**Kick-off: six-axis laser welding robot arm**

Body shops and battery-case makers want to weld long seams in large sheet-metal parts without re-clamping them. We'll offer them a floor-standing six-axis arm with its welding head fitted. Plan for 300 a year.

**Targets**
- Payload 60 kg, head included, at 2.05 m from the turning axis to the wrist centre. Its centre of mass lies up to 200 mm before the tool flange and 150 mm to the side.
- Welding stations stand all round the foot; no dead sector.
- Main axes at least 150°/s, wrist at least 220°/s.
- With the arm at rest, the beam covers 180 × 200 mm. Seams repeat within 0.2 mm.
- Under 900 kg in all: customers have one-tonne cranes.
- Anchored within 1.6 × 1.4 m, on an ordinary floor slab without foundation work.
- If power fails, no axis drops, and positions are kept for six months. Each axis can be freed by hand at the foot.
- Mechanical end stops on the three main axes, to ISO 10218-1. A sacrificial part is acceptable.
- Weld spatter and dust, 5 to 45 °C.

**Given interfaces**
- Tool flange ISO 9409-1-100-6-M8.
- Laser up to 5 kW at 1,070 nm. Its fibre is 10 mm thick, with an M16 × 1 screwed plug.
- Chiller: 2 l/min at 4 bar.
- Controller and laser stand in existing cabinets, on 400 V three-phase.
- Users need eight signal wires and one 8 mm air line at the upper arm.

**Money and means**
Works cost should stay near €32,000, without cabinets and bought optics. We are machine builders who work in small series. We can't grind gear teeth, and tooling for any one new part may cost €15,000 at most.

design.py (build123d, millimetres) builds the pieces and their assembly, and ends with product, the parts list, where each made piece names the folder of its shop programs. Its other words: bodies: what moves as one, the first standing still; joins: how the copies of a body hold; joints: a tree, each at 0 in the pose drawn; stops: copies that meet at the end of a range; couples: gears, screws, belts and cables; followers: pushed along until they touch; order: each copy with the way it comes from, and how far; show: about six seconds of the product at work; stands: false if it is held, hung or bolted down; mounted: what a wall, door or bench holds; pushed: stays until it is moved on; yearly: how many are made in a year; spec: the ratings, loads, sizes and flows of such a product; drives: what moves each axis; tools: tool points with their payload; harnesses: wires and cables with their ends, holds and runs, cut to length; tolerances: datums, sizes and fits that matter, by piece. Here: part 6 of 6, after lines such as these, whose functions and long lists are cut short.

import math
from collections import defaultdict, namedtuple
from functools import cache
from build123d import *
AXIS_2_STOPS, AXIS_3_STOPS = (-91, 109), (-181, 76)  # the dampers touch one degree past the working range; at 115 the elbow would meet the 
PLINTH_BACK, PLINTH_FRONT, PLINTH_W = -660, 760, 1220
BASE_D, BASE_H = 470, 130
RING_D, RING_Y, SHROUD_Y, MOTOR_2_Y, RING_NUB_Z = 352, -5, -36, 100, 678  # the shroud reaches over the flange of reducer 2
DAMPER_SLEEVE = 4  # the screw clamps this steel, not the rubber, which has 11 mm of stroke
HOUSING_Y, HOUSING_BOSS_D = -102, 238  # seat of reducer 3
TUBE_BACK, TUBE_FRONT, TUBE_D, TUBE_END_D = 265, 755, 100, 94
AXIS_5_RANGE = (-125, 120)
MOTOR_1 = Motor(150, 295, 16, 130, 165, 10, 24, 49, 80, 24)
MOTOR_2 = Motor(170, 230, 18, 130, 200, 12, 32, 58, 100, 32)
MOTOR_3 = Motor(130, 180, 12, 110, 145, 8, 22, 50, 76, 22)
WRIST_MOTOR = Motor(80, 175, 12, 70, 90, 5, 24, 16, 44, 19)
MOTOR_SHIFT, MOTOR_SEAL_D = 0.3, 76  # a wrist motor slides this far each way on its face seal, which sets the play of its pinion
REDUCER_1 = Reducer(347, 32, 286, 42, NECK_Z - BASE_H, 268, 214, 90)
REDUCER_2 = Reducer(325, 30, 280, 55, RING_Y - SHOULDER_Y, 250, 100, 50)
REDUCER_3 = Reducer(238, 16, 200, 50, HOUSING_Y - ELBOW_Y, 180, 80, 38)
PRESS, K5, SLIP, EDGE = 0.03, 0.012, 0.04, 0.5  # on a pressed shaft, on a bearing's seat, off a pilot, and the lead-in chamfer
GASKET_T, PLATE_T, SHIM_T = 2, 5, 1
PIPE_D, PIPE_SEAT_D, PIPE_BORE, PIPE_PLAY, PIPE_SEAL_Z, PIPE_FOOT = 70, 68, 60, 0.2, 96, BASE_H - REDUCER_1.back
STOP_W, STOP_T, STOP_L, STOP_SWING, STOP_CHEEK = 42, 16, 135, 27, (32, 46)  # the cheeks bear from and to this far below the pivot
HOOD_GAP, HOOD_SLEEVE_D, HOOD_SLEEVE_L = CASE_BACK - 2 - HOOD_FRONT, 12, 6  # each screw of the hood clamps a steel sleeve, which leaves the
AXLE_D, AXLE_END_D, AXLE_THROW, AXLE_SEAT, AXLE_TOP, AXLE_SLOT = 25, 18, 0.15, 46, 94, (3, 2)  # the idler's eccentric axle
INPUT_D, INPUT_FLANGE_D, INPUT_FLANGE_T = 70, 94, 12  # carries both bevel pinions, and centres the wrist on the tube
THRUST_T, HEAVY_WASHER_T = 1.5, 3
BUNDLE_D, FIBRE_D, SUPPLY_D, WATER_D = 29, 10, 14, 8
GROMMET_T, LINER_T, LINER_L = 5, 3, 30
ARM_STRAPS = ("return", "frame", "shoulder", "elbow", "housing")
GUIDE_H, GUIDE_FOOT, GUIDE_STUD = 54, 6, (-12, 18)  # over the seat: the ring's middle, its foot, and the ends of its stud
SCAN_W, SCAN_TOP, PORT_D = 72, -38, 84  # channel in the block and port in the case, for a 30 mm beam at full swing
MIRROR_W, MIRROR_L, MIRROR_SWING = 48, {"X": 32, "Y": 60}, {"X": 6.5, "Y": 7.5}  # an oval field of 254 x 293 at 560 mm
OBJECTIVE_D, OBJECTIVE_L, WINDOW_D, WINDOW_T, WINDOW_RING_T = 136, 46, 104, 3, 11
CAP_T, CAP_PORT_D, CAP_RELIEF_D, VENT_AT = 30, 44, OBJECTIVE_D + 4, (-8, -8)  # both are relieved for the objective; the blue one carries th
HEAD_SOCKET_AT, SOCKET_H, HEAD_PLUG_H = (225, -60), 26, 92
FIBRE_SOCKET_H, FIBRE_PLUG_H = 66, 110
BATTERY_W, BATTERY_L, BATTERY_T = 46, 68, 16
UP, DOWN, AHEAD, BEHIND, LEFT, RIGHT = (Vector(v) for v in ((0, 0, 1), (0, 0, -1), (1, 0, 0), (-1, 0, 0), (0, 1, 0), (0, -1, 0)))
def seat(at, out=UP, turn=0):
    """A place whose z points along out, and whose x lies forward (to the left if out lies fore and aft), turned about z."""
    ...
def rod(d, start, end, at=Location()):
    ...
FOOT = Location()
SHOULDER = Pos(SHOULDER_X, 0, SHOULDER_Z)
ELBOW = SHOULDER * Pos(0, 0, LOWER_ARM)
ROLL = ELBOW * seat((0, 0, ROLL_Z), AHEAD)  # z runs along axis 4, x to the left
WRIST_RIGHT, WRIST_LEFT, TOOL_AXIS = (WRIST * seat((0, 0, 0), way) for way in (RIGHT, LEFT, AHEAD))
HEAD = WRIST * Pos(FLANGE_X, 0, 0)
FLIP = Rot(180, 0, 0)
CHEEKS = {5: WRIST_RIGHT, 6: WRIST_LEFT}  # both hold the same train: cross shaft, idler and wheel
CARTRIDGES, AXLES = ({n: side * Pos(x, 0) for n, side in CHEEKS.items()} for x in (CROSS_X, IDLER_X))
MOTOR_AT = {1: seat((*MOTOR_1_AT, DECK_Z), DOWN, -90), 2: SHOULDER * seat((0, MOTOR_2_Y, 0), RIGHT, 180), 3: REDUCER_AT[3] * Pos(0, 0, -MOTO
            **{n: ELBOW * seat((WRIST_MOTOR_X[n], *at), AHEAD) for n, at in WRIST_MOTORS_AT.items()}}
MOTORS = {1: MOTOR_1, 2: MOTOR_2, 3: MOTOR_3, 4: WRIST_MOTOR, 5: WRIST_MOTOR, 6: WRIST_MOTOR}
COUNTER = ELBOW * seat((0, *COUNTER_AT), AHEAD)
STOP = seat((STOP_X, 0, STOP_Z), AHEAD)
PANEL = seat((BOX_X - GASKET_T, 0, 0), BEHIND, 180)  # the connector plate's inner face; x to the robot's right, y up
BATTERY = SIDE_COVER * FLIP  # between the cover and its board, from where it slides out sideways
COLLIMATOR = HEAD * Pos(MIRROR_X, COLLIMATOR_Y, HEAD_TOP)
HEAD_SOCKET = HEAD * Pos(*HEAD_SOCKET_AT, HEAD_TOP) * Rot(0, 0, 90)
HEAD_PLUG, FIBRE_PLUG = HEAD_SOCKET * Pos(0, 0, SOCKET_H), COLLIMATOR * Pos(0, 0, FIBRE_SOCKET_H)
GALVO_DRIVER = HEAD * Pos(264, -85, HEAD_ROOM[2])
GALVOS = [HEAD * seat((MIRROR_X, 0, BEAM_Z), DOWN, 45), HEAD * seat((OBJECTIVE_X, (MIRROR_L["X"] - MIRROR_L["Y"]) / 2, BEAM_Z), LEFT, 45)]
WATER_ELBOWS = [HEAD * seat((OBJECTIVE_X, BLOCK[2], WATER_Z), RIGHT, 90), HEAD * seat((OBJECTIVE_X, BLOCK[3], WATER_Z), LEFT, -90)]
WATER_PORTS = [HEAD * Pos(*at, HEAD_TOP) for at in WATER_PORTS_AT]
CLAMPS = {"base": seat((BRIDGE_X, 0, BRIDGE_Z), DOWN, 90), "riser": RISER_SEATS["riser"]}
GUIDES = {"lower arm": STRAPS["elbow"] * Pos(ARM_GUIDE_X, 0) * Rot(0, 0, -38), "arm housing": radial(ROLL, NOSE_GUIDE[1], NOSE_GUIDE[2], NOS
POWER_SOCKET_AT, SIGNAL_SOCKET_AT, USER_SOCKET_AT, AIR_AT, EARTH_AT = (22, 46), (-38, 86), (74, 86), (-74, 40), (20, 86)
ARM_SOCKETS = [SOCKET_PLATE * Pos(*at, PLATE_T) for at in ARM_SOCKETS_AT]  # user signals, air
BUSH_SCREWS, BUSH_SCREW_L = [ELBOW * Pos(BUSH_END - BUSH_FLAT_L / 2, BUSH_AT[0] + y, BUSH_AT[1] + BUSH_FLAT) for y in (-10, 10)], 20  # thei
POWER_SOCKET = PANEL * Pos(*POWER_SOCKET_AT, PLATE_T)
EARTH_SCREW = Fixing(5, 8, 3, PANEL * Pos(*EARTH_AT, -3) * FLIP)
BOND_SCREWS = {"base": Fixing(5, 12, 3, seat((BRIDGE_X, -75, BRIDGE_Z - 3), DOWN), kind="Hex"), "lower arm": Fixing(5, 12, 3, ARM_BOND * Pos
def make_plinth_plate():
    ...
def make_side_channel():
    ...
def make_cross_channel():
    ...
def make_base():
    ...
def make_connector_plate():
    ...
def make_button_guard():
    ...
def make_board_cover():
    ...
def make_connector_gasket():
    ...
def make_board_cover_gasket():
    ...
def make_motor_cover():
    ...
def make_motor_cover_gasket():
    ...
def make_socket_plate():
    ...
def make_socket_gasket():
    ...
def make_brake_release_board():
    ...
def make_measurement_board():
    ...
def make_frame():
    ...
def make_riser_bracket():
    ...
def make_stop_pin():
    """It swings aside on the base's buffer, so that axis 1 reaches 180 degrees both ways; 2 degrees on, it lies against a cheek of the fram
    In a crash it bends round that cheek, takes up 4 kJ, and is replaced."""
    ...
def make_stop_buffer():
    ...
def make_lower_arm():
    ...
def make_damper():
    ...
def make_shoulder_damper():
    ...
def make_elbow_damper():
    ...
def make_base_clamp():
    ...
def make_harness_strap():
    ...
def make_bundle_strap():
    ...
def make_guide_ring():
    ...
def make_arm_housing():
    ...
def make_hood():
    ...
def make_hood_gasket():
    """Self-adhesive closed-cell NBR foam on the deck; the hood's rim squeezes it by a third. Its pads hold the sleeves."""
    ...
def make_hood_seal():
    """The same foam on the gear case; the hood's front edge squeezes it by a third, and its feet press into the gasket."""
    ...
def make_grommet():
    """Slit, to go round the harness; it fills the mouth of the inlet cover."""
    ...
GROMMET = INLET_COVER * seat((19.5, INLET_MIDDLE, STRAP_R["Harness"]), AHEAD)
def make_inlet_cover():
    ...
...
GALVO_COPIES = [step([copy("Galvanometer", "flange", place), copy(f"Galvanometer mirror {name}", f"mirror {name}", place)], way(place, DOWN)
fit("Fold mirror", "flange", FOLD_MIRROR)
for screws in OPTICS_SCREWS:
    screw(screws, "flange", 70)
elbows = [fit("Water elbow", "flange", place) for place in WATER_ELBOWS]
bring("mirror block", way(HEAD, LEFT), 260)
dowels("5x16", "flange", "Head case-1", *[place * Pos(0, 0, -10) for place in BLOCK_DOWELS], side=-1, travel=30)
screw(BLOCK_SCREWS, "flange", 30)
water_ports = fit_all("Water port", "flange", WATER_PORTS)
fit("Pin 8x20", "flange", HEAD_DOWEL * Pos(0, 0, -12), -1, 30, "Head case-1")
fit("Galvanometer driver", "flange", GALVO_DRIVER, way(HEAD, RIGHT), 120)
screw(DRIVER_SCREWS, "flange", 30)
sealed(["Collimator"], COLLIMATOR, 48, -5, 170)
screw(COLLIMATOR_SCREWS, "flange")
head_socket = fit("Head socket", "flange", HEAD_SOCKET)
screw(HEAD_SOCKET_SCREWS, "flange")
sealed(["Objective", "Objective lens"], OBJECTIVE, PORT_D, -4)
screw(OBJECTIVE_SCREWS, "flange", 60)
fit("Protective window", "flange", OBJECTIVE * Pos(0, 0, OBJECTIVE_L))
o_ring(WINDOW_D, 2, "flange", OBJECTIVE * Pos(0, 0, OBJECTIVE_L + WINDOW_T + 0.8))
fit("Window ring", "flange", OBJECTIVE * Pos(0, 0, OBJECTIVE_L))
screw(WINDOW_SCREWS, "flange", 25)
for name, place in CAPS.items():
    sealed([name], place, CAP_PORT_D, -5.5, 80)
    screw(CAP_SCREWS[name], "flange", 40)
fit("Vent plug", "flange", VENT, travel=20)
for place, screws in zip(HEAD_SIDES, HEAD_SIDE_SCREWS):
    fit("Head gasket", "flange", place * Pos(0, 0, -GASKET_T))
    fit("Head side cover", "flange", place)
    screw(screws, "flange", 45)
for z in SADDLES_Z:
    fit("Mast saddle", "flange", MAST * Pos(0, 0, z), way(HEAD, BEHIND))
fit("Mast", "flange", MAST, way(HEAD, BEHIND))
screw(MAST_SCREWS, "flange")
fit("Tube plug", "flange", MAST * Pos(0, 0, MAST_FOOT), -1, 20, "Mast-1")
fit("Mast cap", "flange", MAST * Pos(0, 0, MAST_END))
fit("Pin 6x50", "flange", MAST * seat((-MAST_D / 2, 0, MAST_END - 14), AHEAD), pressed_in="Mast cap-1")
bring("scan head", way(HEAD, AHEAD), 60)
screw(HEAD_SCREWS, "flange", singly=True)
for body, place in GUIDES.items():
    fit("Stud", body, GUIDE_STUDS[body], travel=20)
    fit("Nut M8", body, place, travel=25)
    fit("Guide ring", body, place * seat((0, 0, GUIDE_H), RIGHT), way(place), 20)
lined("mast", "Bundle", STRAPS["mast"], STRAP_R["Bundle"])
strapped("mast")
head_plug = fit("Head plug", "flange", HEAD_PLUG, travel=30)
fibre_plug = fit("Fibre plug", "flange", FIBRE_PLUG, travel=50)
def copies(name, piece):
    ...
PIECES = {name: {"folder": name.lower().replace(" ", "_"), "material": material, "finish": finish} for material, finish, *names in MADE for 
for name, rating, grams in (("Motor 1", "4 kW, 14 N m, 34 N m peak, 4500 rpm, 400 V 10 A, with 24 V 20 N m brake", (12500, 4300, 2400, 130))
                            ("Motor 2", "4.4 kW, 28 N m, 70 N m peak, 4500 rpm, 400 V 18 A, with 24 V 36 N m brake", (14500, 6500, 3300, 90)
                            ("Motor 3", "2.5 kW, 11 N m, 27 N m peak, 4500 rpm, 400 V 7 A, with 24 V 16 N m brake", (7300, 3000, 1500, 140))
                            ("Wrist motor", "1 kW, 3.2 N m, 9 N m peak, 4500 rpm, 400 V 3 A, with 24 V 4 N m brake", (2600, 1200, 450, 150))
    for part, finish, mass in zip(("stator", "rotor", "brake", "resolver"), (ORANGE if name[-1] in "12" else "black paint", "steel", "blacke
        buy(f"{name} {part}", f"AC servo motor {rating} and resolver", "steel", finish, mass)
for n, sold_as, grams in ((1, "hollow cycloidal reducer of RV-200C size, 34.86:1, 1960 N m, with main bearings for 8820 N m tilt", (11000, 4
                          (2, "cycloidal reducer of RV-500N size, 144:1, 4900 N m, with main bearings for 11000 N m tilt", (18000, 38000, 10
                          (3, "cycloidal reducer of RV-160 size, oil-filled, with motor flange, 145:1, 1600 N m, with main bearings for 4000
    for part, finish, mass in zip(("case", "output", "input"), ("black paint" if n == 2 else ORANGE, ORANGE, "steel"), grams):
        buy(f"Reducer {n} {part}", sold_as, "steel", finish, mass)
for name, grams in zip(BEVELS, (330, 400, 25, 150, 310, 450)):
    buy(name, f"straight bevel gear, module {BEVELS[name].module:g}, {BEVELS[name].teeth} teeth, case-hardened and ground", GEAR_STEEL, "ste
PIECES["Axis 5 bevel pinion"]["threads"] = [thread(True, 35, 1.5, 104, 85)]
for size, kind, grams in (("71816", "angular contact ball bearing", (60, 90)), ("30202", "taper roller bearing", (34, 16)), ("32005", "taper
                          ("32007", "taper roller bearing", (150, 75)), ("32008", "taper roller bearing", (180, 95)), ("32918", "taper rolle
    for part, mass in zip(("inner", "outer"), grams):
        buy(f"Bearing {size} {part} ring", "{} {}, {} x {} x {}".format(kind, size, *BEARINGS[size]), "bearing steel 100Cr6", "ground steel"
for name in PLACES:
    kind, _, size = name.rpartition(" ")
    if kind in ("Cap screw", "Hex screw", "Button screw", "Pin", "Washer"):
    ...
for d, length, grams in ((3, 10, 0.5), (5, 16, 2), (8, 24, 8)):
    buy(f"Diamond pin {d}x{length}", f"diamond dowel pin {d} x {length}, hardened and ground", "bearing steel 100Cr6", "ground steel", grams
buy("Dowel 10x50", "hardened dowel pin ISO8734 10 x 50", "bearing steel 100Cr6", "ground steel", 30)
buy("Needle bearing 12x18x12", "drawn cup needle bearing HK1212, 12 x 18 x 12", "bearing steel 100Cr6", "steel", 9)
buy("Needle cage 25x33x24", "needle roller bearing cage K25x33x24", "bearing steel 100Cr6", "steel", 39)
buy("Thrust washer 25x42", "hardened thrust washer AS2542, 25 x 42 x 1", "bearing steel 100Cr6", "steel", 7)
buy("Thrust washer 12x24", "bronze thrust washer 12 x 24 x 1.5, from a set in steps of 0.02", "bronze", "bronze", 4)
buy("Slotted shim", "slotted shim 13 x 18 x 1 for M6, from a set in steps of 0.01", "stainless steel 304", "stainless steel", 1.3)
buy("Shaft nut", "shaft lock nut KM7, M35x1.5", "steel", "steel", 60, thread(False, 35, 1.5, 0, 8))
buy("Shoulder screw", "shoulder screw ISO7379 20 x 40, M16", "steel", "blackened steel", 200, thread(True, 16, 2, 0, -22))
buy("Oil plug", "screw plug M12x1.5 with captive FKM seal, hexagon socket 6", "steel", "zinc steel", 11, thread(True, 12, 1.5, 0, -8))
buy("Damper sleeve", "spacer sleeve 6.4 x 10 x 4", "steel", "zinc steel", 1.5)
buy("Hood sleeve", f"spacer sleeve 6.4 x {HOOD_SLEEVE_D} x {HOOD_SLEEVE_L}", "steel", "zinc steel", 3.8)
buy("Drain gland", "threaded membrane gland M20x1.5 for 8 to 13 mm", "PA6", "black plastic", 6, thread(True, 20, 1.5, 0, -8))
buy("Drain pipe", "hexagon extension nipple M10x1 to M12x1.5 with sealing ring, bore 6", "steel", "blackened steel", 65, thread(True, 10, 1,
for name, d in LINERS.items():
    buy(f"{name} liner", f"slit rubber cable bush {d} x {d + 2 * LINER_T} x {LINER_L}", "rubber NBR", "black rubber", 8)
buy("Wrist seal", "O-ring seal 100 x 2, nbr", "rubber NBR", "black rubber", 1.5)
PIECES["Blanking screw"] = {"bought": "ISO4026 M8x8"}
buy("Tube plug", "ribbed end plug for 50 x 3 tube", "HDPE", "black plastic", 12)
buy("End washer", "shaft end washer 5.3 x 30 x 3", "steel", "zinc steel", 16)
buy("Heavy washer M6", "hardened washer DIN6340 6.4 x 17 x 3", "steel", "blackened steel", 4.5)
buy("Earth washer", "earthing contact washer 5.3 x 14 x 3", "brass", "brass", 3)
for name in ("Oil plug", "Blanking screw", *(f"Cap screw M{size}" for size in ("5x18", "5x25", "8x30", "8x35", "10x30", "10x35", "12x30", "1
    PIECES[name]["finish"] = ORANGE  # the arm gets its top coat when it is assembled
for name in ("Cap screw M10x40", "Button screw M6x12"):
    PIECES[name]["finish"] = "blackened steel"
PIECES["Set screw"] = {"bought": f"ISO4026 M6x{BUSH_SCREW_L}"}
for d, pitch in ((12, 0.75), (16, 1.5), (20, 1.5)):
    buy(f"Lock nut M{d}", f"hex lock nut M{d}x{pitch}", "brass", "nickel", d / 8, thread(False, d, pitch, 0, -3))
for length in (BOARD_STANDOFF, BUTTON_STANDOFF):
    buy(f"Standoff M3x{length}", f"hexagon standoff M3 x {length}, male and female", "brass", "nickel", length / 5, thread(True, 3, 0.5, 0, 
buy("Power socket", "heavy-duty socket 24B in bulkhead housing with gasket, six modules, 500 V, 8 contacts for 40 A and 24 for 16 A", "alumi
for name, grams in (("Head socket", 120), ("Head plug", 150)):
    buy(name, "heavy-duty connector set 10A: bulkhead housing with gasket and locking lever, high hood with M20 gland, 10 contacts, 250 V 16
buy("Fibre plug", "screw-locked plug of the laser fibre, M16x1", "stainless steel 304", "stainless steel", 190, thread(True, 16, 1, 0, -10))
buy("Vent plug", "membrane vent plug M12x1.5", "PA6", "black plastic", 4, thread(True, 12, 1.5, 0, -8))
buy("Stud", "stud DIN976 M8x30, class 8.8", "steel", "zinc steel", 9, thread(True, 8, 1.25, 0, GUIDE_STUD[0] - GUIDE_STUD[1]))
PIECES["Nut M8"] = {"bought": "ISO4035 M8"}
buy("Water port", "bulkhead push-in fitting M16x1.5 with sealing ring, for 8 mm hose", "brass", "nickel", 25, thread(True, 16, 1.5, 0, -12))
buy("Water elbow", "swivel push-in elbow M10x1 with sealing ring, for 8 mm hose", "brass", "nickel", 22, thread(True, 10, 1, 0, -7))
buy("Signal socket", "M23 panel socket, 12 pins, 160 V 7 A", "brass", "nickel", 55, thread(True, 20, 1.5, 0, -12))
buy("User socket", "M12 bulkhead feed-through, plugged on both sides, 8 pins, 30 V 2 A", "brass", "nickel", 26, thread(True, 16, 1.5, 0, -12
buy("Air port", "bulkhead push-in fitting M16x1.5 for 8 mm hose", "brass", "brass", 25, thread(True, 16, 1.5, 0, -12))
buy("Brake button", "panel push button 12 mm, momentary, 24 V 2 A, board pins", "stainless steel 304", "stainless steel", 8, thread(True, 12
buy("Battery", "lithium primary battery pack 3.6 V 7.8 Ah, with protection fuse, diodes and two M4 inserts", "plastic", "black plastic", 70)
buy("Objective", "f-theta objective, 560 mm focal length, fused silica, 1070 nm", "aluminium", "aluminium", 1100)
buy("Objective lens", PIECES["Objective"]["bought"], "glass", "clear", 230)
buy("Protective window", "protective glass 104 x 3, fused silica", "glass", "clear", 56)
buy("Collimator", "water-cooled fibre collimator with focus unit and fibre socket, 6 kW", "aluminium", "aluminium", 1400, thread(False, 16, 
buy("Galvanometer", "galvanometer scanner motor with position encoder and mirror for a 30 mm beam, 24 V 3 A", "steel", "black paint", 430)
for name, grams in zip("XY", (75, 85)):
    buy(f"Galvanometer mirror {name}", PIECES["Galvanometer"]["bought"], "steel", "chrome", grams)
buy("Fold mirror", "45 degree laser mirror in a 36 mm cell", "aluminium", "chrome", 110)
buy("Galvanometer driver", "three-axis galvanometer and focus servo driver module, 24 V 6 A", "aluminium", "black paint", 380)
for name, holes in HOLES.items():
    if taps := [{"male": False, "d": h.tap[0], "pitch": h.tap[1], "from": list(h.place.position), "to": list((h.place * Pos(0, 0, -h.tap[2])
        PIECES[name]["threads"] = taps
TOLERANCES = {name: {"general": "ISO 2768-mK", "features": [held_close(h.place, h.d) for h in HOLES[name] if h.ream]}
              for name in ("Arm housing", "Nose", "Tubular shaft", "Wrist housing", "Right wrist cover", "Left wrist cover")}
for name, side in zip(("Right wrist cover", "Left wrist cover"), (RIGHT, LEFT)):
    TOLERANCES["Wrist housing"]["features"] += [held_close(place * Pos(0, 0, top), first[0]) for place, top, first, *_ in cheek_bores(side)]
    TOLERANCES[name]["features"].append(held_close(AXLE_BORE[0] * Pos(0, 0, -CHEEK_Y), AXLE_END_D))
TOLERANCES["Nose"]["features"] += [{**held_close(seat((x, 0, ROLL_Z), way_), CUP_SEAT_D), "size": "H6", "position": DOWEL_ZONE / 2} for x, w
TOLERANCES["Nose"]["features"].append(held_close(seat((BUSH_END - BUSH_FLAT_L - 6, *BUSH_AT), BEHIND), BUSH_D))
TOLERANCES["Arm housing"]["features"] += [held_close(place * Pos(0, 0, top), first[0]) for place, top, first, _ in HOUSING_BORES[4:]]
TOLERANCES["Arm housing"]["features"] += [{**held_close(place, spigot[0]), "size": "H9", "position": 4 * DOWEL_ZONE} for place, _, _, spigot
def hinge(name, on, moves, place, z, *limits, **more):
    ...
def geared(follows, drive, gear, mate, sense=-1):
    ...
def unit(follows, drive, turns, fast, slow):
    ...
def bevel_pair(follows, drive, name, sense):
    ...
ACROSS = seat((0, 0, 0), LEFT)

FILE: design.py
# the controller also keeps the sum of axes 4 and 6 within 340 degrees each way, for the process bundle
JOINTS = [
    hinge("axis 1", "base", "frame", FOOT, BASE_H, -180, 180), hinge("axis 2", "frame", "lower arm", SHOULDER * ACROSS, RING_Y, *AXIS_2_STOPS),
    hinge("axis 3", "lower arm", "arm housing", ELBOW * ACROSS, HOUSING_Y, *AXIS_3_STOPS), hinge("axis 4", "arm housing", "tube", ROLL, TUBE_BACK, -400, 400),
    hinge("axis 5", "tube", "tilt housing", WRIST_LEFT, 0, *AXIS_5_RANGE), hinge("axis 6", "tilt housing", "flange", TOOL_AXIS, 75, -400, 400),
    hinge("stop pin", "frame", "stop pin", STOP, STOP_T / 2, -STOP_SWING, STOP_SWING),
    hinge("centre wheel", "frame", "centre wheel", FOOT, BASE_H + 40),
    *(hinge(f"rotor {n}", "frame" if n < 3 else "arm housing", f"rotor {n}", MOTOR_AT[n], -60) for n in MOTORS),
    hinge("countershaft", "arm housing", "countershaft", COUNTER, 150), hinge("outer shaft", "arm housing", "outer shaft", ROLL, 170), hinge("inner shaft", "arm housing", "inner shaft", ROLL, 97),
    *(hinge(f"{name} {n}", "tube", f"{name} {n}", places[n], z) for name, places, z in (("idler", AXLES, 73), ("cross shaft", CARTRIDGES, 53)) for n in CHEEKS),
    hinge("flange pinion", "tube", "flange pinion", WRIST_LEFT, 55),
    *(hinge(f"mirror {name}", "flange", f"mirror {name}", place, -50, -MIRROR_SWING[name], MIRROR_SWING[name]) for name, place in zip("XY", GALVOS)),
]
MOVED = {joint["name"]: joint["moves"] for joint in JOINTS}
COUPLES = [
    unit("centre wheel", "axis 1", -34.86, "Reducer 1 input", "Reducer 1 output"), geared("rotor 1", "centre wheel", "Axis 1 pinion", "Centre wheel", 1),
    unit("rotor 2", "axis 2", -144, "Reducer 2 input", "Reducer 2 output"), unit("rotor 3", "axis 3", 145, "Reducer 3 input", "Reducer 3 output"),
    geared("countershaft", "axis 4", "Countershaft", "Axis 4 wheel"), geared("rotor 4", "countershaft", "Axis 4 motor pinion", "Counter wheel"),
    geared("idler 5", "axis 5", "Idler", "Tilt wheel", 1), geared("cross shaft 5", "idler 5", "Cross shaft", "Idler"),
    bevel_pair("outer shaft", "cross shaft 5", "Axis 5", 1), geared("rotor 5", "outer shaft", "Axis 5 motor pinion", "Outer shaft wheel"),
    bevel_pair("flange pinion", "axis 6", "Flange", -1), geared("idler 6", "flange pinion", "Idler", "Axis 6 wheel"), geared("cross shaft 6", "idler 6", "Cross shaft", "Idler"),
    bevel_pair("inner shaft", "cross shaft 6", "Axis 6", 1), geared("rotor 6", "inner shaft", "Axis 6 motor pinion", "Inner shaft wheel"),
]
DRIVES = [{"joint": f"axis {n}", "by": MOTOR_COPIES[n], "rated": rated, "peak": peak, "speed": speed, "brake": True, **({"with": f"axis {n - 1}"} if n > 4 else {})}
          for n, rated, peak, speed in ((1, 1600, 3900, 175), (2, 3400, 8200, 175), (3, 1350, 3300, 175), (4, 260, 560, 250), (5, 274, 520, 250), (6, 130, 260, 360))]
DRIVES += [{"joint": f"mirror {name}", "by": parts, "rated": 0.08, "peak": 0.4, "speed": 3000} for name, parts in zip("XY", GALVO_COPIES)]


# ================================================================ wiring
# The controller and the laser stand in cabinets of their own; the controller's stop buttons open its motor contactors and drop BRAKE.
# Rails, through the heavy-duty socket of the base unless said otherwise:
#   U, V, W of each axis   its servo drive, 400 V: 10, 18, 7 and three times 3 A, 2.5 times that at the peak; Arm harness, to the motors' power plugs
#   BRAKE, V24             controller, 24 V 4 A; Brake supply, to the brake release board, whose outputs B1 to B6 go on in the Arm harness
#                          in a blackout, the plug of the 24 V 2 Ah release battery feeds V24 through the same socket
#   V24 of the link        controller, 24 V 0.2 A, through the M23 socket; Link, to the measurement board, which feeds and reads the resolvers through the Arm harness
#   BAT                    battery, 3.6 V, under 1 mA; Battery lead, to the measurement board
#   P24 of the head        scanner control, 24 V 6 A; Process bundle and Head supply, to the driver; Galvanometer X and Y, to the motors and their encoders; Focus, to the collimator
# The drain wire of each resolver cable's screen is crimped into pin 7 of its plug on the measurement board
# The chiller's water, 2 l/min, runs through the mirror block, which also cools the case's floor and the driver on it, and then through the collimator
MOTOR_WIRES = {1: ("AWG14", 10), 2: ("4 mm2", 18), 3: ("AWG18", 7), 4: ("AWG20", 3), 5: ("AWG20", 3), 6: ("AWG20", 3)}
BRAKE_AMPS = {1: 0.9, 2: 1, 3: 0.7, 4: 0.45, 5: 0.45, 6: 0.45}
COLOURS = ("white", "brown", "green", "yellow", "grey", "pink", "blue", "red")


def end(on, by, place, **more):
    return {"on": on, "by": by, "at": point(place), "out": way(place), "row": way(place, AHEAD), **more}


def behind(place, depth, u=0, v=0):
    return place * Pos(u, v, -depth) * FLIP


def breakout(body, place, at, along):
    return {"body": body, "at": point(place, *at), "along": way(place, along)}


def led(place, *points):
    return [point(place, *at) for at in points]


def sleeved(*via):
    return {"via": list(via), "cover": "sleeve"}


def cores(*nets, amps=0.05):
    return [[net, str(k), str(k), COLOURS[k - 1], amps] for k, net in enumerate(nets, 1)]


def link(name, after, a, b, length, **conductors):
    """A harness of one run."""
    return {"name": name, "after": after, "ends": {"a": a, "b": b}, "runs": [["a", length, "b"]], **conductors}


def cable(kind, a="a", b="b", **more):
    return {"kind": kind, "from": a, "to": b, **more}


def arm_harness():
    phases = [f"{phase}{n}" for n in MOTORS for phase in "UVWE"]
    pins = {name: point(POWER_SOCKET, 12 * (k // 4) - 44, 7 * (k % 4) - 10.5, -14) for k, name in enumerate(phases)}
    ends = {"power": end(power_socket, "ferrule", behind(POWER_SOCKET, 14, -14), pins=pins), "brakes": {"board": "Brake release board-1", "ref": "J2"},
            "user in": end(PANEL_COPIES["User socket"][0], "M12 8", behind(PANEL, 12 - PLATE_T, *USER_SOCKET_AT)), "user out": end(arm_user_socket, "M12 8", behind(ARM_SOCKETS[0], 12)),
            "air in": end(PANEL_COPIES["Air port"][0], "fitting", behind(PANEL, 12 - PLATE_T, *AIR_AT)), "air out": end(arm_air_port, "fitting", behind(ARM_SOCKETS[1], 12))}
    wires, cables = [], [cable("8x0.14 screened torsion robot cable", "user in", "user out", cores=cores(*(f"USER{k}" for k in range(1, 9)), amps=0.5)), cable("PU hose", "air in", "air out", d=8)]
    for n, (size, amps) in MOTOR_WIRES.items():
        for name, plug, socket in zip(("motor", "resolver"), ("M23", "M12 8") if n < 3 else ("Mini-Fit 2x3", "Micro-Fit 2x3"), motor_sockets(MOTORS[n])):
            ends[f"{name} {n}"] = end(MOTOR_COPIES[n][0], plug, MOTOR_AT[n] * socket, keyed="numbered sleeve")
        ends[f"input {n}"] = {"board": "Measurement board-1", "ref": f"J{n}", "keyed": "numbered sleeve"}
        for pin, (phase, colour) in enumerate(zip("UVWE", ("black", "brown", "grey", "green-yellow")), 1):
            wires.append(["PE" if phase == "E" else f"{phase}{n}", f"power.{phase}{n}", f"motor {n}.{pin}", f"{size} {colour} PTFE flex", amps * (phase != "E")])
        wires += [[f"B{n}", f"brakes.{n}", f"motor {n}.5", "AWG22 red PTFE flex", BRAKE_AMPS[n]], ["GND", f"brakes.{n + 6}", f"motor {n}.6", "AWG22 blue PTFE flex", BRAKE_AMPS[n]]]
        cables.append(cable("6x0.14 screened torsion robot cable", f"input {n}", f"resolver {n}", cores=cores("EXC" + "AB"[n > 3], "GND", f"SIN{n}", "MID", f"COS{n}", "MID")))
    for body, out in (("base", BEHIND), ("lower arm", UP)):
        under_head = BOND_SCREWS[body].seats[0]
        ends[f"{body} earth"] = end(BOND_COPIES[body], "ring M5", seat(under_head.position, out), row=way(FOOT, out.cross(Plane(under_head).z_dir)))
        pins[body] = point(POWER_SOCKET, -52, 6 if body == "base" else -6, -14)
        wires.append(["PE", f"power.{body}", f"{body} earth.1", "AWG14 green-yellow PTFE flex", 0])
    holds = {name: HOLDS[name] for name in (*CLAMPS, *ARM_STRAPS)}
    holds.update(box=breakout("base", FOOT, (-275, 0, 42), AHEAD), motors=breakout("frame", FOOT, (-22, 122, 574), (6, 1, -4)), bond=breakout("lower arm", SHOULDER, (0, -264, 345), UP),
                 grommet={"by": "Grommet-1", "at": point(GROMMET, 0, 0, GROMMET_T / 2), "along": way(GROMMET)},
                 inlet=breakout("arm housing", ELBOW, (112, 100, 25), BEHIND), hood=breakout("arm housing", ELBOW, (-60, 130, 135), BEHIND))
    # In the base the branches are 100 longer than their way, so that plate and cover come off plugged. Through axis 1 the wires lie loose and greased in a braid, clear of the plinth;
    # its screened cables are torsion cables for 360 degrees a metre each way, and the harness is clamped untwisted with axis 1 at zero
    runs = [["power", 200, *led(FOOT, (-332, -55, 50)), "box"], sleeved("brakes", 230, "box"), ["user in", 190, "box"], ["air in", 220, "box"], ["base earth", 110, "box"],
            *([f"input {n}", length, "box"] for n, length in zip(MOTORS, (190, 200, 210, 190, 200, 215))),
            ["box", 30, "base"], {"via": ["base", 845, *led(FOOT, (-90, 0, 38), (-4, 0, 110), (-8, 4, 250), (-28, 20, 495)), "riser"], "cover": "braid"}, ["bond", 80, "lower arm earth"],
            sleeved("riser", 375, *led(FOOT, (-90, 54, 750), (-136, 90, 684), (-96, 110, 612)), "motors", 78, "return", 455, *led(FOOT, (60, 118, 350), (38, 60, 284), (32, -40, 276)), "frame"),
            sleeved("frame", 510, *led(FOOT, (50, -225, 350), (140, -265, 500)), "shoulder", 181, "bond", 428, "elbow", 495, *led(ELBOW, (40, -290, 10), (160, -200, 50)), "housing"),
            sleeved("housing", 62, "grommet", 116, *led(ELBOW, (169, 52, 25)), "inlet", 235, *led(ELBOW, (50, 150, 90)), "hood"),
            ["inlet", 230, *led(ELBOW, (78, 20, -10)), "user out"], ["inlet", 185, *led(ELBOW, (76, 122, -18)), "air out"]]
    bows = {1: led(FOOT, (4, 172, 548), (-70, 226, 532)), 2: led(FOOT, (10, 168, 530), (-36, 264, 500))}
    for n, (power, signal) in {1: (260, 260), 2: (310, 350), 3: (110, 75), 4: (145, 185), 5: (100, 150), 6: (230, 255)}.items():
        fork, bow = "motors" if n in bows else "hood", bows.get(n, ())
        runs += [sleeved(fork, power, *bow, f"motor {n}"), [fork, signal, *bow, f"resolver {n}"]]
    return {"name": "Arm", "after": HOLDS["housing"]["by"], "ends": ends, "holds": holds, "runs": runs, "wires": wires, "cables": cables}


def process_bundle():
    """Only the mast's strap grips it. It slides through both guide rings, so that the wrist draws what it needs from the loop on the floor, and the whole length shares the twist;
    the weight of the hanging part draws it back. Its ties are flat hook-and-loop straps, which ride through the rings."""
    floor = led(FOOT, (-540, 300, 16), (-660, -100, 16), (-640, -480, 16), (-470, -720, -50), (-200, -750, -100), (60, -650, -10))
    hanging = led(FOOT, (190, -520, 280), (200, -450, 620), (195, -380, 1080))
    rings = [point(GUIDES["lower arm"], 0, 0, GUIDE_H), point(ELBOW, 155, -230, -45), point(GUIDES["arm housing"], 0, 0, GUIDE_H)]
    arch = led(FOOT, (600, -90, 1520), (950, -170, 1760), (1200, -220, 1990), (1305, -170, 2080))
    ends = {"cabinets": {"by": "open", "at": point(FOOT, -330, PLINTH_W / 2 + 50, 16), "out": way(FOOT, (-0.6, -1, 0))},
            "scanner": end(head_socket, "heavy-duty", HEAD_PLUG * Pos(0, 0, HEAD_PLUG_H), drawn=head_plug, amps=16),
            "collimator": end("Collimator-1", "fitting", FIBRE_PLUG * Pos(0, 0, FIBRE_PLUG_H), drawn=fibre_plug),
            "water in": end(water_ports[1], "fitting", WATER_PORTS[1] * Pos(0, 0, 18)), "water out": end("Collimator-1", "fitting", COLLIMATOR * Pos(*COOLING_PORTS[0], FIBRE_SOCKET_H + 2)),
            **{f"reducer {name}": {"by": "splice", **breakout("flange", HEAD, at, (0.1, 0.55, -1))} for name, at in (("in", (186, 52, 446)), ("out", (152, 56, 450)))}}
    runs = [{"via": ["cabinets", 5000, *floor, *hanging, *rings, *arch, "mast"], "cover": "ties"}, {"via": ["mast", 129, "fan"], "cover": "ties"},
            ["fan", 305, "scanner"], ["fan", 233, "collimator"], ["fan", 88, "reducer in"], ["fan", 85, "reducer out"], ["reducer in", 298, "water in"], ["reducer out", 252, "water out"]]
    cables = [cable("grey screened robot cable", "cabinets", "scanner", d=10, amps=6), cable("yellow robot fibre", "cabinets", "collimator", d=FIBRE_D)]
    for name in ("in", "out"):
        cables += [cable("black PU hose", "cabinets", f"reducer {name}", d=SUPPLY_D), cable("red PU hose", f"reducer {name}", f"water {name}", d=WATER_D)]
    holds = {"mast": HOLDS["mast"], "fan": breakout("flange", HEAD, (158, -6, 504), (0.32, 1, -0.5))}
    return {"name": "Process bundle", "after": HOLDS["mast"]["by"], "ends": ends, "holds": holds, "runs": runs, "cables": cables}


HARNESSES = [
    arm_harness(),
    link("Brake supply", "Brake release board-1", end(power_socket, "ferrule", behind(POWER_SOCKET, 14, 34) * Rot(0, 0, 90), pitch=7), {"board": "Brake release board-1", "ref": "J1"}, 100,
         wires=[[net, f"a.{k}", f"b.{k}", f"AWG18 {colour} flex", amps] for k, (net, colour, amps) in enumerate((("V24", "red", 1), ("BRAKE", "orange", 4), ("GND", "blue", 2), ("GND", "blue", 2)), 1)]),
    link("Earth", earth_screw, end(power_socket, "ferrule", behind(POWER_SOCKET, 14, 48)), end(earth_screw, "ring M5", EARTH_SCREW.seats[0] * seat((0, 0, 0), AHEAD), row=way(PANEL, DOWN)), 100,
         wires=[["PE", "a.1", "b.1", "4 mm2 green-yellow"]]),
    link("Link", "@board cover", end(PANEL_COPIES["Signal socket"][0], "solder", behind(PANEL, 12 - PLATE_T, *SIGNAL_SOCKET_AT), pitch=3), {"board": "Measurement board-1", "ref": "J7"}, 125,
         cables=[cable("4x0.14 screened cable", cores=cores("V24", "GND", "LINK_A", "LINK_B", amps=0.2))]),
    link("Battery lead", "Measurement board-1", end("Battery-1", "lead", BATTERY * seat((-BATTERY_W / 2, -20, BATTERY_T / 2), BEHIND), pitch=3), {"board": "Measurement board-1", "ref": "J8"}, 80,
         wires=[["BAT", "a.1", "b.1", "AWG24 red", 0.01], ["GND", "a.2", "b.2", "AWG24 black", 0.01]]),
    link("Head supply", head_socket, end(head_socket, "ferrule", behind(HEAD_SOCKET, 14), pitch=5), end("Galvanometer driver-1", "Mini-Fit 2x4", GALVO_DRIVER * Pos(0, 30, 100)), 112,
         cables=[cable("8x0.5 screened cable", cores=cores("P24", "P24", "0V", "0V", "DATA+", "DATA-", "STATUS+", "STATUS-", amps=3))]),
    *(link(f"Galvanometer {name}", "Galvanometer driver-1", end(parts[0], "lead", behind(place, 100), pitch=1.6), end("Galvanometer driver-1", "Micro-Fit 2x3", GALVO_DRIVER * Pos(0, y, 100), keyed="lettered sleeve"), length,
           wires=[[f"{net} {name}", f"a.{k}", f"b.{k}", f"AWG22 {COLOURS[k]} flex", 3 if k < 3 else 0.1] for k, net in enumerate(("COIL+", "COIL-", "5V", "0V", "SIN", "COS"), 1)])
      for name, parts, place, y, length in zip("XY", GALVO_COPIES, GALVOS, (0, -30), (170, 115))),
    link("Focus", "Collimator-1", end("Collimator-1", "lead", COLLIMATOR * seat((23.95, 0, -110), AHEAD), pitch=1.6), end("Galvanometer driver-1", "Micro-Fit 2x2", GALVO_DRIVER * seat((0, 45, 85), LEFT)), 185,
         wires=[[f"{net} Z", f"a.{k}", f"b.{k}", f"AWG22 {COLOURS[k]} flex", 1 if k < 3 else 0.1] for k, net in enumerate(("P24", "0V", "SET", "ACTUAL"), 1)]),
    *(link(f"Block water {name}", port, end(elbow, "fitting", at * seat((20, 0, 13), AHEAD)), end(port, "fitting", behind(place, 12)), length, cables=[cable("PU hose", d=WATER_D)])
      for name, elbow, at, port, place, length in zip(("out", "in"), elbows, WATER_ELBOWS, water_ports, WATER_PORTS, (165, 172))),
    link("Collimator water", "Collimator-1", end(water_ports[0], "fitting", WATER_PORTS[0] * Pos(0, 0, 18)), end("Collimator-1", "fitting", COLLIMATOR * Pos(*COOLING_PORTS[1], FIBRE_SOCKET_H + 2)), 410,
         cables=[cable("black PU hose", d=WATER_D)]),
    process_bundle(),
]


if __name__ == "__main__":
    assembly = Compound(children=[
        *copies("Base", make_base()),  # Base
        *copies("Stop buffer", make_stop_buffer()),  # Stop buffer
        *copies("Blanking screw", make_set_screw(8, 8)),  # Blanking screw
        *copies("Drain gland", make_drain_gland()),  # Drain gland
        *copies("Drain pipe", make_drain_pipe()),  # Drain pipe
        *copies("Reducer 1 case", make_reducer_case(1)),  # Reducer 1 case
        *copies("Reducer 1 output", make_reducer_output(1)),  # Reducer 1 output
        *copies("Reducer 1 input", make_reducer_input(1)),  # Reducer 1 input
        *copies("O-ring 276x3", make_o_ring(REDUCER_1.body, 3)),  # O-ring 276x3
        *copies("O-ring 207x2", make_o_ring(REDUCER_1.pilot, 2)),  # O-ring 207x2
        *copies("Cap screw M10x40", make_cap_screw(10, 40)),  # Cap screw M10x40
        *copies("Centre wheel", make_centre_wheel()),  # Centre wheel
        *copies("Cap screw M6x20", make_cap_screw(6, 20)),  # Cap screw M6x20
        *copies("Frame", make_frame()),  # Frame
        *copies("Cap screw M12x130", make_cap_screw(12, 130)),  # Cap screw M12x130
        *copies("Centre pipe", make_centre_pipe()),  # Centre pipe
        *copies("Pipe guide", make_pipe_guide()),  # Pipe guide
        *copies("O-ring 64x3", make_o_ring(PIPE_D + PIPE_PLAY, 3)),  # O-ring 64x3
        *copies("Stop pin", make_stop_pin()),  # Stop pin
        *copies("Shoulder screw", make_shoulder_screw()),  # Shoulder screw
        *copies("Motor 1 stator", make_motor_stator(MOTOR_1)),  # Motor 1 stator
        *copies("Motor 1 rotor", make_motor_rotor(MOTOR_1, "motor 1")),  # Motor 1 rotor
        *copies("Motor 1 brake", make_motor_brake(MOTOR_1)),  # Motor 1 brake
        *copies("Motor 1 resolver", make_motor_resolver(MOTOR_1)),  # Motor 1 resolver
        *copies("O-ring 125x1.5", make_o_ring(MOTOR_1.spigot, 1.5)),  # O-ring 125x1.5
        *copies("Key 8x20", make_key(8, 20)),  # Key 8x20
        *copies("Axis 1 pinion", make_axis_1_pinion()),  # Axis 1 pinion
        *copies("Cap screw M10x30", make_cap_screw(10, 30)),  # Cap screw M10x30
        *copies("Reducer 2 case", make_reducer_case(2)),  # Reducer 2 case
        *copies("Reducer 2 output", make_reducer_output(2)),  # Reducer 2 output
        *copies("Reducer 2 input", make_reducer_input(2)),  # Reducer 2 input
        *copies("O-ring 270x3", make_o_ring(REDUCER_2.body, 3)),  # O-ring 270x3
        *copies("Motor 2 stator", make_motor_stator(MOTOR_2)),  # Motor 2 stator
        *copies("Motor 2 rotor", make_motor_rotor(MOTOR_2, "motor 2")),  # Motor 2 rotor
        *copies("Motor 2 brake", make_motor_brake(MOTOR_2)),  # Motor 2 brake
        *copies("Motor 2 resolver", make_motor_resolver(MOTOR_2)),  # Motor 2 resolver
        *copies("Key 10x32", make_key(10, 32)),  # Key 10x32
        *copies("Cap screw M12x30", make_cap_screw(12, 30)),  # Cap screw M12x30
        *copies("Oil plug", make_oil_plug()),  # Oil plug
        *copies("Lower arm", make_lower_arm()),  # Lower arm
        *copies("Cap screw M12x40", make_cap_screw(12, 40)),  # Cap screw M12x40
        *copies("Damper", make_damper()),  # Damper
        *copies("Shoulder damper", make_shoulder_damper()),  # Shoulder damper
        *copies("Damper sleeve", make_ring(6.4, 10, DAMPER_SLEEVE)),  # Damper sleeve
        *copies("Washer M6", make_ring(6.4, 12, 1.6)),  # Washer M6
        *copies("Button screw M6x16", make_button_screw(6, 16)),  # Button screw M6x16
        *copies("Elbow damper", make_elbow_damper()),  # Elbow damper
        *copies("Arm housing", make_arm_housing()),  # Arm housing
        *copies("Reducer 3 case", make_reducer_case(3)),  # Reducer 3 case
        *copies("Reducer 3 output", make_reducer_output(3)),  # Reducer 3 output
        *copies("Reducer 3 input", make_reducer_input(3)),  # Reducer 3 input
        *copies("O-ring 191x3", make_o_ring(REDUCER_3.body, 3)),  # O-ring 191x3
        *copies("Cap screw M8x35", make_cap_screw(8, 35)),  # Cap screw M8x35
        *copies("Motor 3 stator", make_motor_stator(MOTOR_3)),  # Motor 3 stator
        *copies("Motor 3 rotor", make_motor_rotor(MOTOR_3, "motor 3")),  # Motor 3 rotor
        *copies("Motor 3 brake", make_motor_brake(MOTOR_3)),  # Motor 3 brake
        *copies("Motor 3 resolver", make_motor_resolver(MOTOR_3)),  # Motor 3 resolver
        *copies("O-ring 105x1.5", make_o_ring(MOTOR_3.spigot, 1.5)),  # O-ring 105x1.5
        *copies("Key 6x28", make_key(6, 28)),  # Key 6x28
        *copies("Cap screw M8x25", make_cap_screw(8, 25)),  # Cap screw M8x25
        *copies("Bearing 6001 inner ring", make_bearing_ring("6001", outer=False)),  # Bearing 6001 inner ring
        *copies("Bearing 6001 outer ring", make_bearing_ring("6001", outer=True)),  # Bearing 6001 outer ring
        *copies("Bearing 30202 outer ring", make_taper_outer_ring()),  # Bearing 30202 outer ring
        *copies("Diamond pin 8x24", make_diamond_pin(8, 24)),  # Diamond pin 8x24
        *copies("Pin 8x24", make_pin(8, 24)),  # Pin 8x24
        *copies("Nose", make_nose()),  # Nose
        *copies("Bearing 32918 outer ring", make_bearing_ring("32918", outer=True)),  # Bearing 32918 outer ring
        *copies("Bearing 32918 inner ring", make_bearing_ring("32918", outer=False)),  # Bearing 32918 inner ring
        *copies("Shaft seal 100x125x12", make_shaft_seal(100, 125, 12)),  # Shaft seal 100x125x12
        *copies("Eccentric bush", make_eccentric_bush()),  # Eccentric bush
        *copies("Bearing 30202 inner ring", make_taper_inner_ring()),  # Bearing 30202 inner ring
        *copies("Set screw", make_set_screw(6, BUSH_SCREW_L)),  # Set screw
        *copies("Tubular shaft", make_tubular_shaft()),  # Tubular shaft
        *copies("Shim 90x110x1", make_ring(90.2, 110, 1)),  # Shim 90x110x1
        *copies("Axis 4 wheel", make_axis_4_wheel()),  # Axis 4 wheel
        *copies("Cap screw M8x60", make_cap_screw(8, 60)),  # Cap screw M8x60
        *copies("Bearing 6005 inner ring", make_bearing_ring("6005", outer=False)),  # Bearing 6005 inner ring
        *copies("Bearing 6005 outer ring", make_bearing_ring("6005", outer=True)),  # Bearing 6005 outer ring
        *copies("Countershaft", make_countershaft()),  # Countershaft
        *copies("Counter wheel", make_counter_wheel()),  # Counter wheel
        *copies("Counter spacer", make_counter_spacer()),  # Counter spacer
        *copies("Shim 15x21x1", make_ring(15.2, 21, 1)),  # Shim 15x21x1
        *copies("Input cartridge", make_input_cartridge()),  # Input cartridge
        *copies("Bearing 32007 outer ring", make_bearing_ring("32007", outer=True)),  # Bearing 32007 outer ring
        *copies("Bearing 32007 inner ring", make_bearing_ring("32007", outer=False)),  # Bearing 32007 inner ring
        *copies("Shim 35x45x2", make_ring(35.2, 45, 2)),  # Shim 35x45x2
        *copies("Shim 35x45x1", make_ring(35.2, 45, 1)),  # Shim 35x45x1
        *copies("Axis 5 bevel pinion", make_bevel("Axis 5 bevel pinion")),  # Axis 5 bevel pinion
        *copies("Shaft nut", make_shaft_nut()),  # Shaft nut
        *copies("Needle bearing 12x18x12", make_ring(12 + SLIP / 2, 18 + PRESS, 12)),  # Needle bearing 12x18x12
        *copies("Shaft seal 12x18x3", make_shaft_seal(12, 18, 3)),  # Shaft seal 12x18x3
        *copies("Shaft seal 25x62x8", make_shaft_seal(25, 62, 8)),  # Shaft seal 25x62x8
        *copies("Shaft seal 25x40x7", make_shaft_seal(25, 40, 7)),  # Shaft seal 25x40x7
        *copies("O-ring 66x1.5", make_o_ring(INPUT_D, 1.5)),  # O-ring 66x1.5
        *copies("Outer drive shaft", make_outer_drive_shaft()),  # Outer drive shaft
        *copies("Thrust washer 12x24", make_ring(12.2, 24, THRUST_T - 0.02)),  # Thrust washer 12x24
        *copies("Inner drive shaft", make_inner_drive_shaft()),  # Inner drive shaft
        *copies("Axis 6 bevel pinion", make_bevel("Axis 6 bevel pinion")),  # Axis 6 bevel pinion
        *copies("Cap screw M5x16", make_cap_screw(5, 16)),  # Cap screw M5x16
        *copies("Key 5x25", make_key(5, 25)),  # Key 5x25
        *copies("Key 4x25", make_key(4, 25)),  # Key 4x25
        *copies("Outer shaft wheel", make_outer_shaft_wheel()),  # Outer shaft wheel
        *copies("Inner shaft wheel", make_inner_shaft_wheel()),  # Inner shaft wheel
        *copies("Cap screw M10x35", make_cap_screw(10, 35)),  # Cap screw M10x35
        *copies("Wrist motor stator", make_motor_stator(WRIST_MOTOR)),  # Wrist motor stator
        *copies("Wrist motor rotor", make_motor_rotor(WRIST_MOTOR)),  # Wrist motor rotor
        *copies("Wrist motor brake", make_motor_brake(WRIST_MOTOR)),  # Wrist motor brake
        *copies("Wrist motor resolver", make_motor_resolver(WRIST_MOTOR)),  # Wrist motor resolver
        *copies("O-ring 71x2", make_o_ring(MOTOR_SEAL_D, 2)),  # O-ring 71x2
        *copies("Axis 5 motor pinion", make_axis_5_motor_pinion()),  # Axis 5 motor pinion
        *copies("Pin 4x24", make_pin(4, 24)),  # Pin 4x24
        *copies("Cap screw M5x20", make_cap_screw(5, 20)),  # Cap screw M5x20
        *copies("Axis 6 motor pinion", make_axis_6_motor_pinion()),  # Axis 6 motor pinion
        *copies("Axis 4 motor pinion", make_axis_4_motor_pinion()),  # Axis 4 motor pinion
        *copies("Socket plate", make_socket_plate()),  # Socket plate
        *copies("Socket gasket", make_socket_gasket()),  # Socket gasket
        *copies("User socket", make_user_socket()),  # User socket
        *copies("Air port", make_round_socket(16, 15, hose=True)),  # Air port
        *copies("Wrist housing", make_wrist_housing()),  # Wrist housing
        *copies("Axis 5 bevel wheel", make_bevel("Axis 5 bevel wheel")),  # Axis 5 bevel wheel
        *copies("Cross cartridge", make_cross_cartridge()),  # Cross cartridge
        *copies("Bearing 32005 outer ring", make_bearing_ring("32005", outer=True)),  # Bearing 32005 outer ring
        *copies("Bearing 32005 inner ring", make_bearing_ring("32005", outer=False)),  # Bearing 32005 inner ring
        *copies("Shim 25x35x2", make_ring(25.2, 35, 2)),  # Shim 25x35x2
        *copies("Cross shaft", make_cross_shaft()),  # Cross shaft
        *copies("Shim 25x35x1", make_ring(25.2, 35, 1)),  # Shim 25x35x1
        *copies("Cap screw M8x70", make_cap_screw(8, 70)),  # Cap screw M8x70
        *copies("Slotted shim", make_slotted_shim()),  # Slotted shim
        *copies("Heavy washer M6", make_ring(6.4, 17, HEAVY_WASHER_T)),  # Heavy washer M6
        *copies("Shaft seal 80x95x6", make_shaft_seal(80, 95, 6)),  # Shaft seal 80x95x6
        *copies("Bearing 71816 inner ring", make_bearing_ring("71816", outer=False)),  # Bearing 71816 inner ring
        *copies("Bearing 71816 outer ring", make_bearing_ring("71816", outer=True)),  # Bearing 71816 outer ring
        *copies("Axis 6 bevel wheel", make_bevel("Axis 6 bevel wheel")),  # Axis 6 bevel wheel
        *copies("Bearing sleeve", make_bearing_sleeve()),  # Bearing sleeve
        *copies("Bearing 32008 outer ring", make_bearing_ring("32008", outer=True)),  # Bearing 32008 outer ring
        *copies("Bearing 32008 inner ring", make_bearing_ring("32008", outer=False)),  # Bearing 32008 inner ring
        *copies("Flange spacer", make_flange_spacer()),  # Flange spacer
        *copies("Shim 40x50x1", make_ring(40.2, 50, 1)),  # Shim 40x50x1
        *copies("Shaft seal 50x68x8", make_shaft_seal(50, 68, 8)),  # Shaft seal 50x68x8
        *copies("Tool flange", make_tool_flange()),  # Tool flange
        *copies("Flange bevel wheel", make_bevel("Flange bevel wheel")),  # Flange bevel wheel
        *copies("Clamp disc", make_clamp_disc()),  # Clamp disc

        *copies("Cap screw M10x25", make_cap_screw(10, 25)),  # Cap screw M10x25
        *copies("Sleeve shim", make_sleeve_shim()),  # Sleeve shim
        *copies("Tilt housing", make_tilt_housing()),  # Tilt housing
        *copies("Tilt hub", make_tilt_hub()),  # Tilt hub
        *copies("Tilt wheel", make_tilt_wheel()),  # Tilt wheel
        *copies("Dowel 10x50", make_pin(10 + K5, 50)),  # Dowel 10x50
        *copies("Cap screw M8x40", make_cap_screw(8, 40)),  # Cap screw M8x40
        *copies("Trunnion", make_trunnion()),  # Trunnion
        *copies("Flange bevel pinion", make_bevel("Flange bevel pinion")),  # Flange bevel pinion
        *copies("Shim 80x86x1", make_ring(80.2, 86, 1)),  # Shim 80x86x1
        *copies("Cap screw M5x30", make_cap_screw(5, 30)),  # Cap screw M5x30
        *copies("Axis 6 wheel", make_axis_6_wheel()),  # Axis 6 wheel
        *copies("End washer", make_ring(5.3, 30, 3)),  # End washer
        *copies("Idler axle", make_idler_axle()),  # Idler axle
        *copies("Thrust washer 25x42", make_ring(AXLE_D + SLIP, 42, SHIM_T)),  # Thrust washer 25x42
        *copies("Needle cage 25x33x24", make_ring(AXLE_D + SLIP / 4, 33, 23.8)),  # Needle cage 25x33x24
        *copies("Idler", make_idler()),  # Idler
        *copies("Cap screw M6x50", make_cap_screw(6, 50)),  # Cap screw M6x50
        *copies("Diamond pin 5x16", make_diamond_pin(5, 16)),  # Diamond pin 5x16
        *copies("Right wrist cover", make_right_wrist_cover()),  # Right wrist cover
        *copies("Cap screw M5x18", make_cap_screw(5, 18)),  # Cap screw M5x18
        *copies("Cap screw M5x25", make_cap_screw(5, 25)),  # Cap screw M5x25
        *copies("Left wrist cover", make_left_wrist_cover()),  # Left wrist cover
        *copies("Wrist seal", make_wrist_seal()),  # Wrist seal
        *copies("Cap screw M8x30", make_cap_screw(8, 30)),  # Cap screw M8x30
        *copies("Grommet", make_grommet()),  # Grommet
        *copies("Pipe bush", make_pipe_bush()),  # Pipe bush
        *copies("Pipe cap", make_pipe_cap()),  # Pipe cap
        *copies("Riser bracket", make_riser_bracket()),  # Riser bracket
        *copies("Earth washer", make_ring(5.3, 14, 3)),  # Earth washer
        *copies("Hex screw M5x12", make_hex_screw(5, 12)),  # Hex screw M5x12
        *copies("Base clamp", make_base_clamp()),  # Base clamp
        *copies("Harness strap", make_harness_strap()),  # Harness strap
        *copies("Base liner", make_liner("Base")),  # Base liner
        *copies("Harness liner", make_liner("Harness")),  # Harness liner
        *copies("Hex screw M6x50", make_hex_screw(6, 50)),  # Hex screw M6x50
        *copies("Button screw M6x12", make_button_screw(6, 12)),  # Button screw M6x12
        *copies("Inlet cover", make_inlet_cover()),  # Inlet cover
        *copies("Cap screw M5x40", make_cap_screw(5, 40)),  # Cap screw M5x40
        *copies("Motor cover gasket", make_motor_cover_gasket()),  # Motor cover gasket
        *copies("Motor cover", make_motor_cover()),  # Motor cover
        *copies("Cap screw M6x16", make_cap_screw(6, 16)),  # Cap screw M6x16
        *copies("Hood gasket", make_hood_gasket()),  # Hood gasket
        *copies("Hood seal", make_hood_seal()),  # Hood seal
        *copies("Hood sleeve", make_ring(6.4, HOOD_SLEEVE_D, HOOD_SLEEVE_L)),  # Hood sleeve
        *copies("Hood", make_hood()),  # Hood
        *copies("Cap screw M6x25", make_cap_screw(6, 25)),  # Cap screw M6x25
        *copies("Connector plate", make_connector_plate()),  # Connector plate
        *copies("Power socket", make_power_socket()),  # Power socket
        *copies("Cap screw M4x8", make_cap_screw(4, 8)),  # Cap screw M4x8
        *copies("Signal socket", make_round_socket(20, 23)),  # Signal socket
        *copies("Lock nut M20", make_lock_nut(20)),  # Lock nut M20
        *copies("Lock nut M16", make_lock_nut(16)),  # Lock nut M16
        *copies("Brake button", make_brake_button()),  # Brake button
        *copies("Lock nut M12", make_lock_nut(12)),  # Lock nut M12
        *copies("Button guard", make_button_guard()),  # Button guard
        *copies("Cap screw M4x16", make_cap_screw(4, 16)),  # Cap screw M4x16
        *copies("Cap screw M5x8", make_cap_screw(5, 8)),  # Cap screw M5x8
        *copies("Standoff M3x20", make_standoff(20)),  # Standoff M3x20
        *copies("Brake release board", make_brake_release_board()),  # Brake release board
        *copies("Cap screw M3x6", make_cap_screw(3, 6)),  # Cap screw M3x6
        *copies("Connector gasket", make_connector_gasket()),  # Connector gasket
        *copies("Board cover", make_board_cover()),  # Board cover
        *copies("Battery", make_battery()),  # Battery
        *copies("Cap screw M4x12", make_cap_screw(4, 12)),  # Cap screw M4x12
        *copies("Standoff M3x30", make_standoff(30)),  # Standoff M3x30
        *copies("Measurement board", make_measurement_board()),  # Measurement board
        *copies("Board cover gasket", make_board_cover_gasket()),  # Board cover gasket
        *copies("Plinth plate", make_plinth_plate()),  # Plinth plate
        *copies("Side channel", make_side_channel()),  # Side channel
        *copies("Cross channel", make_cross_channel()),  # Cross channel
        *copies("Guide sleeve", make_guide_sleeve()),  # Guide sleeve
        *copies("Washer M16", make_ring(17, 30, 3)),  # Washer M16
        *copies("Cap screw M16x50", make_cap_screw(16, 50)),  # Cap screw M16x50
        *copies("Pin 8x20", make_pin(8, 20)),  # Pin 8x20
        *copies("Head adapter", make_head_adapter()),  # Head adapter
        *copies("Head case", make_head_case()),  # Head case
        *copies("Mirror block", make_mirror_block()),  # Mirror block
        *copies("Diamond pin 3x10", make_diamond_pin(3, 10)),  # Diamond pin 3x10
        *copies("Galvanometer", make_galvanometer()),  # Galvanometer
        *copies("Galvanometer mirror X", make_galvanometer_mirror("X")),  # Galvanometer mirror X
        *copies("Galvanometer mirror Y", make_galvanometer_mirror("Y")),  # Galvanometer mirror Y
        *copies("Fold mirror", make_fold_mirror()),  # Fold mirror
        *copies("Water elbow", make_water_elbow()),  # Water elbow
        *copies("Pin 5x16", make_pin(5, 16)),  # Pin 5x16
        *copies("Water port", make_round_socket(16, 15, hose=True)),  # Water port
        *copies("Galvanometer driver", make_galvanometer_driver()),  # Galvanometer driver
        *copies("Cap screw M5x12", make_cap_screw(5, 12)),  # Cap screw M5x12
        *copies("Collimator", make_collimator()),  # Collimator
        *copies("O-ring 44x2", make_o_ring(48, 2)),  # O-ring 44x2
        *copies("Head socket", make_head_socket()),  # Head socket
        *copies("Cap screw M3x12", make_cap_screw(3, 12)),  # Cap screw M3x12
        *copies("Objective", make_objective()),  # Objective
        *copies("Objective lens", make_objective_lens()),  # Objective lens
        *copies("O-ring 79x2", make_o_ring(PORT_D, 2)),  # O-ring 79x2
        *copies("Protective window", rod(WINDOW_D, 0, WINDOW_T)),  # Protective window
        *copies("O-ring 99x2", make_o_ring(WINDOW_D, 2)),  # O-ring 99x2
        *copies("Window ring", make_window_ring()),  # Window ring
        *copies("Service cap", make_service_cap()),  # Service cap
        *copies("O-ring 40x2", make_o_ring(CAP_PORT_D, 2)),  # O-ring 40x2
        *copies("Blue service cap", make_blue_service_cap()),  # Blue service cap
        *copies("Cap screw M6x30", make_cap_screw(6, 30)),  # Cap screw M6x30
        *copies("Vent plug", make_vent_plug()),  # Vent plug
        *copies("Head gasket", make_head_gasket()),  # Head gasket
        *copies("Head side cover", make_head_side_cover()),  # Head side cover
        *copies("Mast saddle", make_mast_saddle()),  # Mast saddle
        *copies("Mast", make_mast()),  # Mast
        *copies("Cap screw M8x20", make_cap_screw(8, 20)),  # Cap screw M8x20
        *copies("Tube plug", make_tube_plug()),  # Tube plug
        *copies("Mast cap", make_mast_cap()),  # Mast cap
        *copies("Pin 6x50", make_pin(6, 50)),  # Pin 6x50
        *copies("Bundle strap", make_bundle_strap()),  # Bundle strap
        *copies("Bundle liner", make_liner("Bundle")),  # Bundle liner
        *copies("Guide ring", make_guide_ring()),  # Guide ring
        *copies("Stud", rod(8, GUIDE_STUD[0] - GUIDE_STUD[1], 0)),  # Stud
        *copies("Nut M8", make_nut(8, 13, 4)),  # Nut M8
        *copies("Head plug", make_head_plug()),  # Head plug
        *copies("Fibre plug", make_fibre_plug()),  # Fibre plug
    ])

product = {
    "name": "Six-axis laser welding robot arm",
    "yearly": 300,  # arms of this size that are fitted out for laser welding
    "pieces": PIECES, "bodies": BODIES, "joins": JOINS, "joints": JOINTS, "couples": COUPLES, "drives": DRIVES,
    "followers": [{"joint": "stop pin", "between": ["Stop pin-1", "Stop buffer-1"], "pushed": True}],
    "stops": [*({"joint": "stop pin", "at": at, "between": ["Stop pin-1", "Frame-1"]} for at in (-STOP_SWING, STOP_SWING)),
              *({"joint": "axis 2", "at": at, "between": ["Lower arm-1", f"Shoulder damper-{k}"]} for k, at in enumerate(AXIS_2_STOPS, 1)),
              *({"joint": "axis 3", "at": at, "between": [f"Elbow damper-{k}", "Arm housing-1"]} for k, at in enumerate(AXIS_3_STOPS, 1))],
    "tools": [{"on": "Tool flange-1", "at": point(HEAD), "payload_kg": 60}],
    "order": BENCHES[0], "harnesses": HARNESSES, "tolerances": TOLERANCES,
    "show": [{"move": {"axis 1": -25, "axis 2": 22, "axis 3": -8, "axis 5": -14}, "seconds": 1.2},
             {"move": {"axis 1": 0, "mirror X": 4.5, "mirror Y": -5}, "seconds": 1, "steady": True},
             {"move": {"axis 1": 25, "mirror X": -4.5, "mirror Y": 5}, "seconds": 1, "steady": True},
             {"move": {"axis 2": 5, "axis 3": 18, "axis 4": 30, "axis 5": -35, "axis 6": -45}, "seconds": 1.2},
             {"move": {"axis 1": 5, "axis 4": -20, "axis 6": 30, "mirror X": 4.5, "mirror Y": -5}, "seconds": 1.2},
             {"move": {joint: 0 for joint in (*(f"axis {n}" for n in MOTORS), "mirror X", "mirror Y")}, "seconds": 1.2}],
    "stands": False, "mounted": ["Side channel-1", "Side channel-2"],
    # plinth (340 kg) and head (20 kg) are estimates
    "spec": {"grams": 797000, "volts": 400, "watts": 3600, "mates": [["Tool flange-1", "PCD 100"]],
             "flows": [{"of": "water", "bar": 4, "in": point(WATER_ELBOWS[0], 17, 0, 13), "out": point(WATER_ELBOWS[1], 17, 0, 13), "bore": 5}]},
}
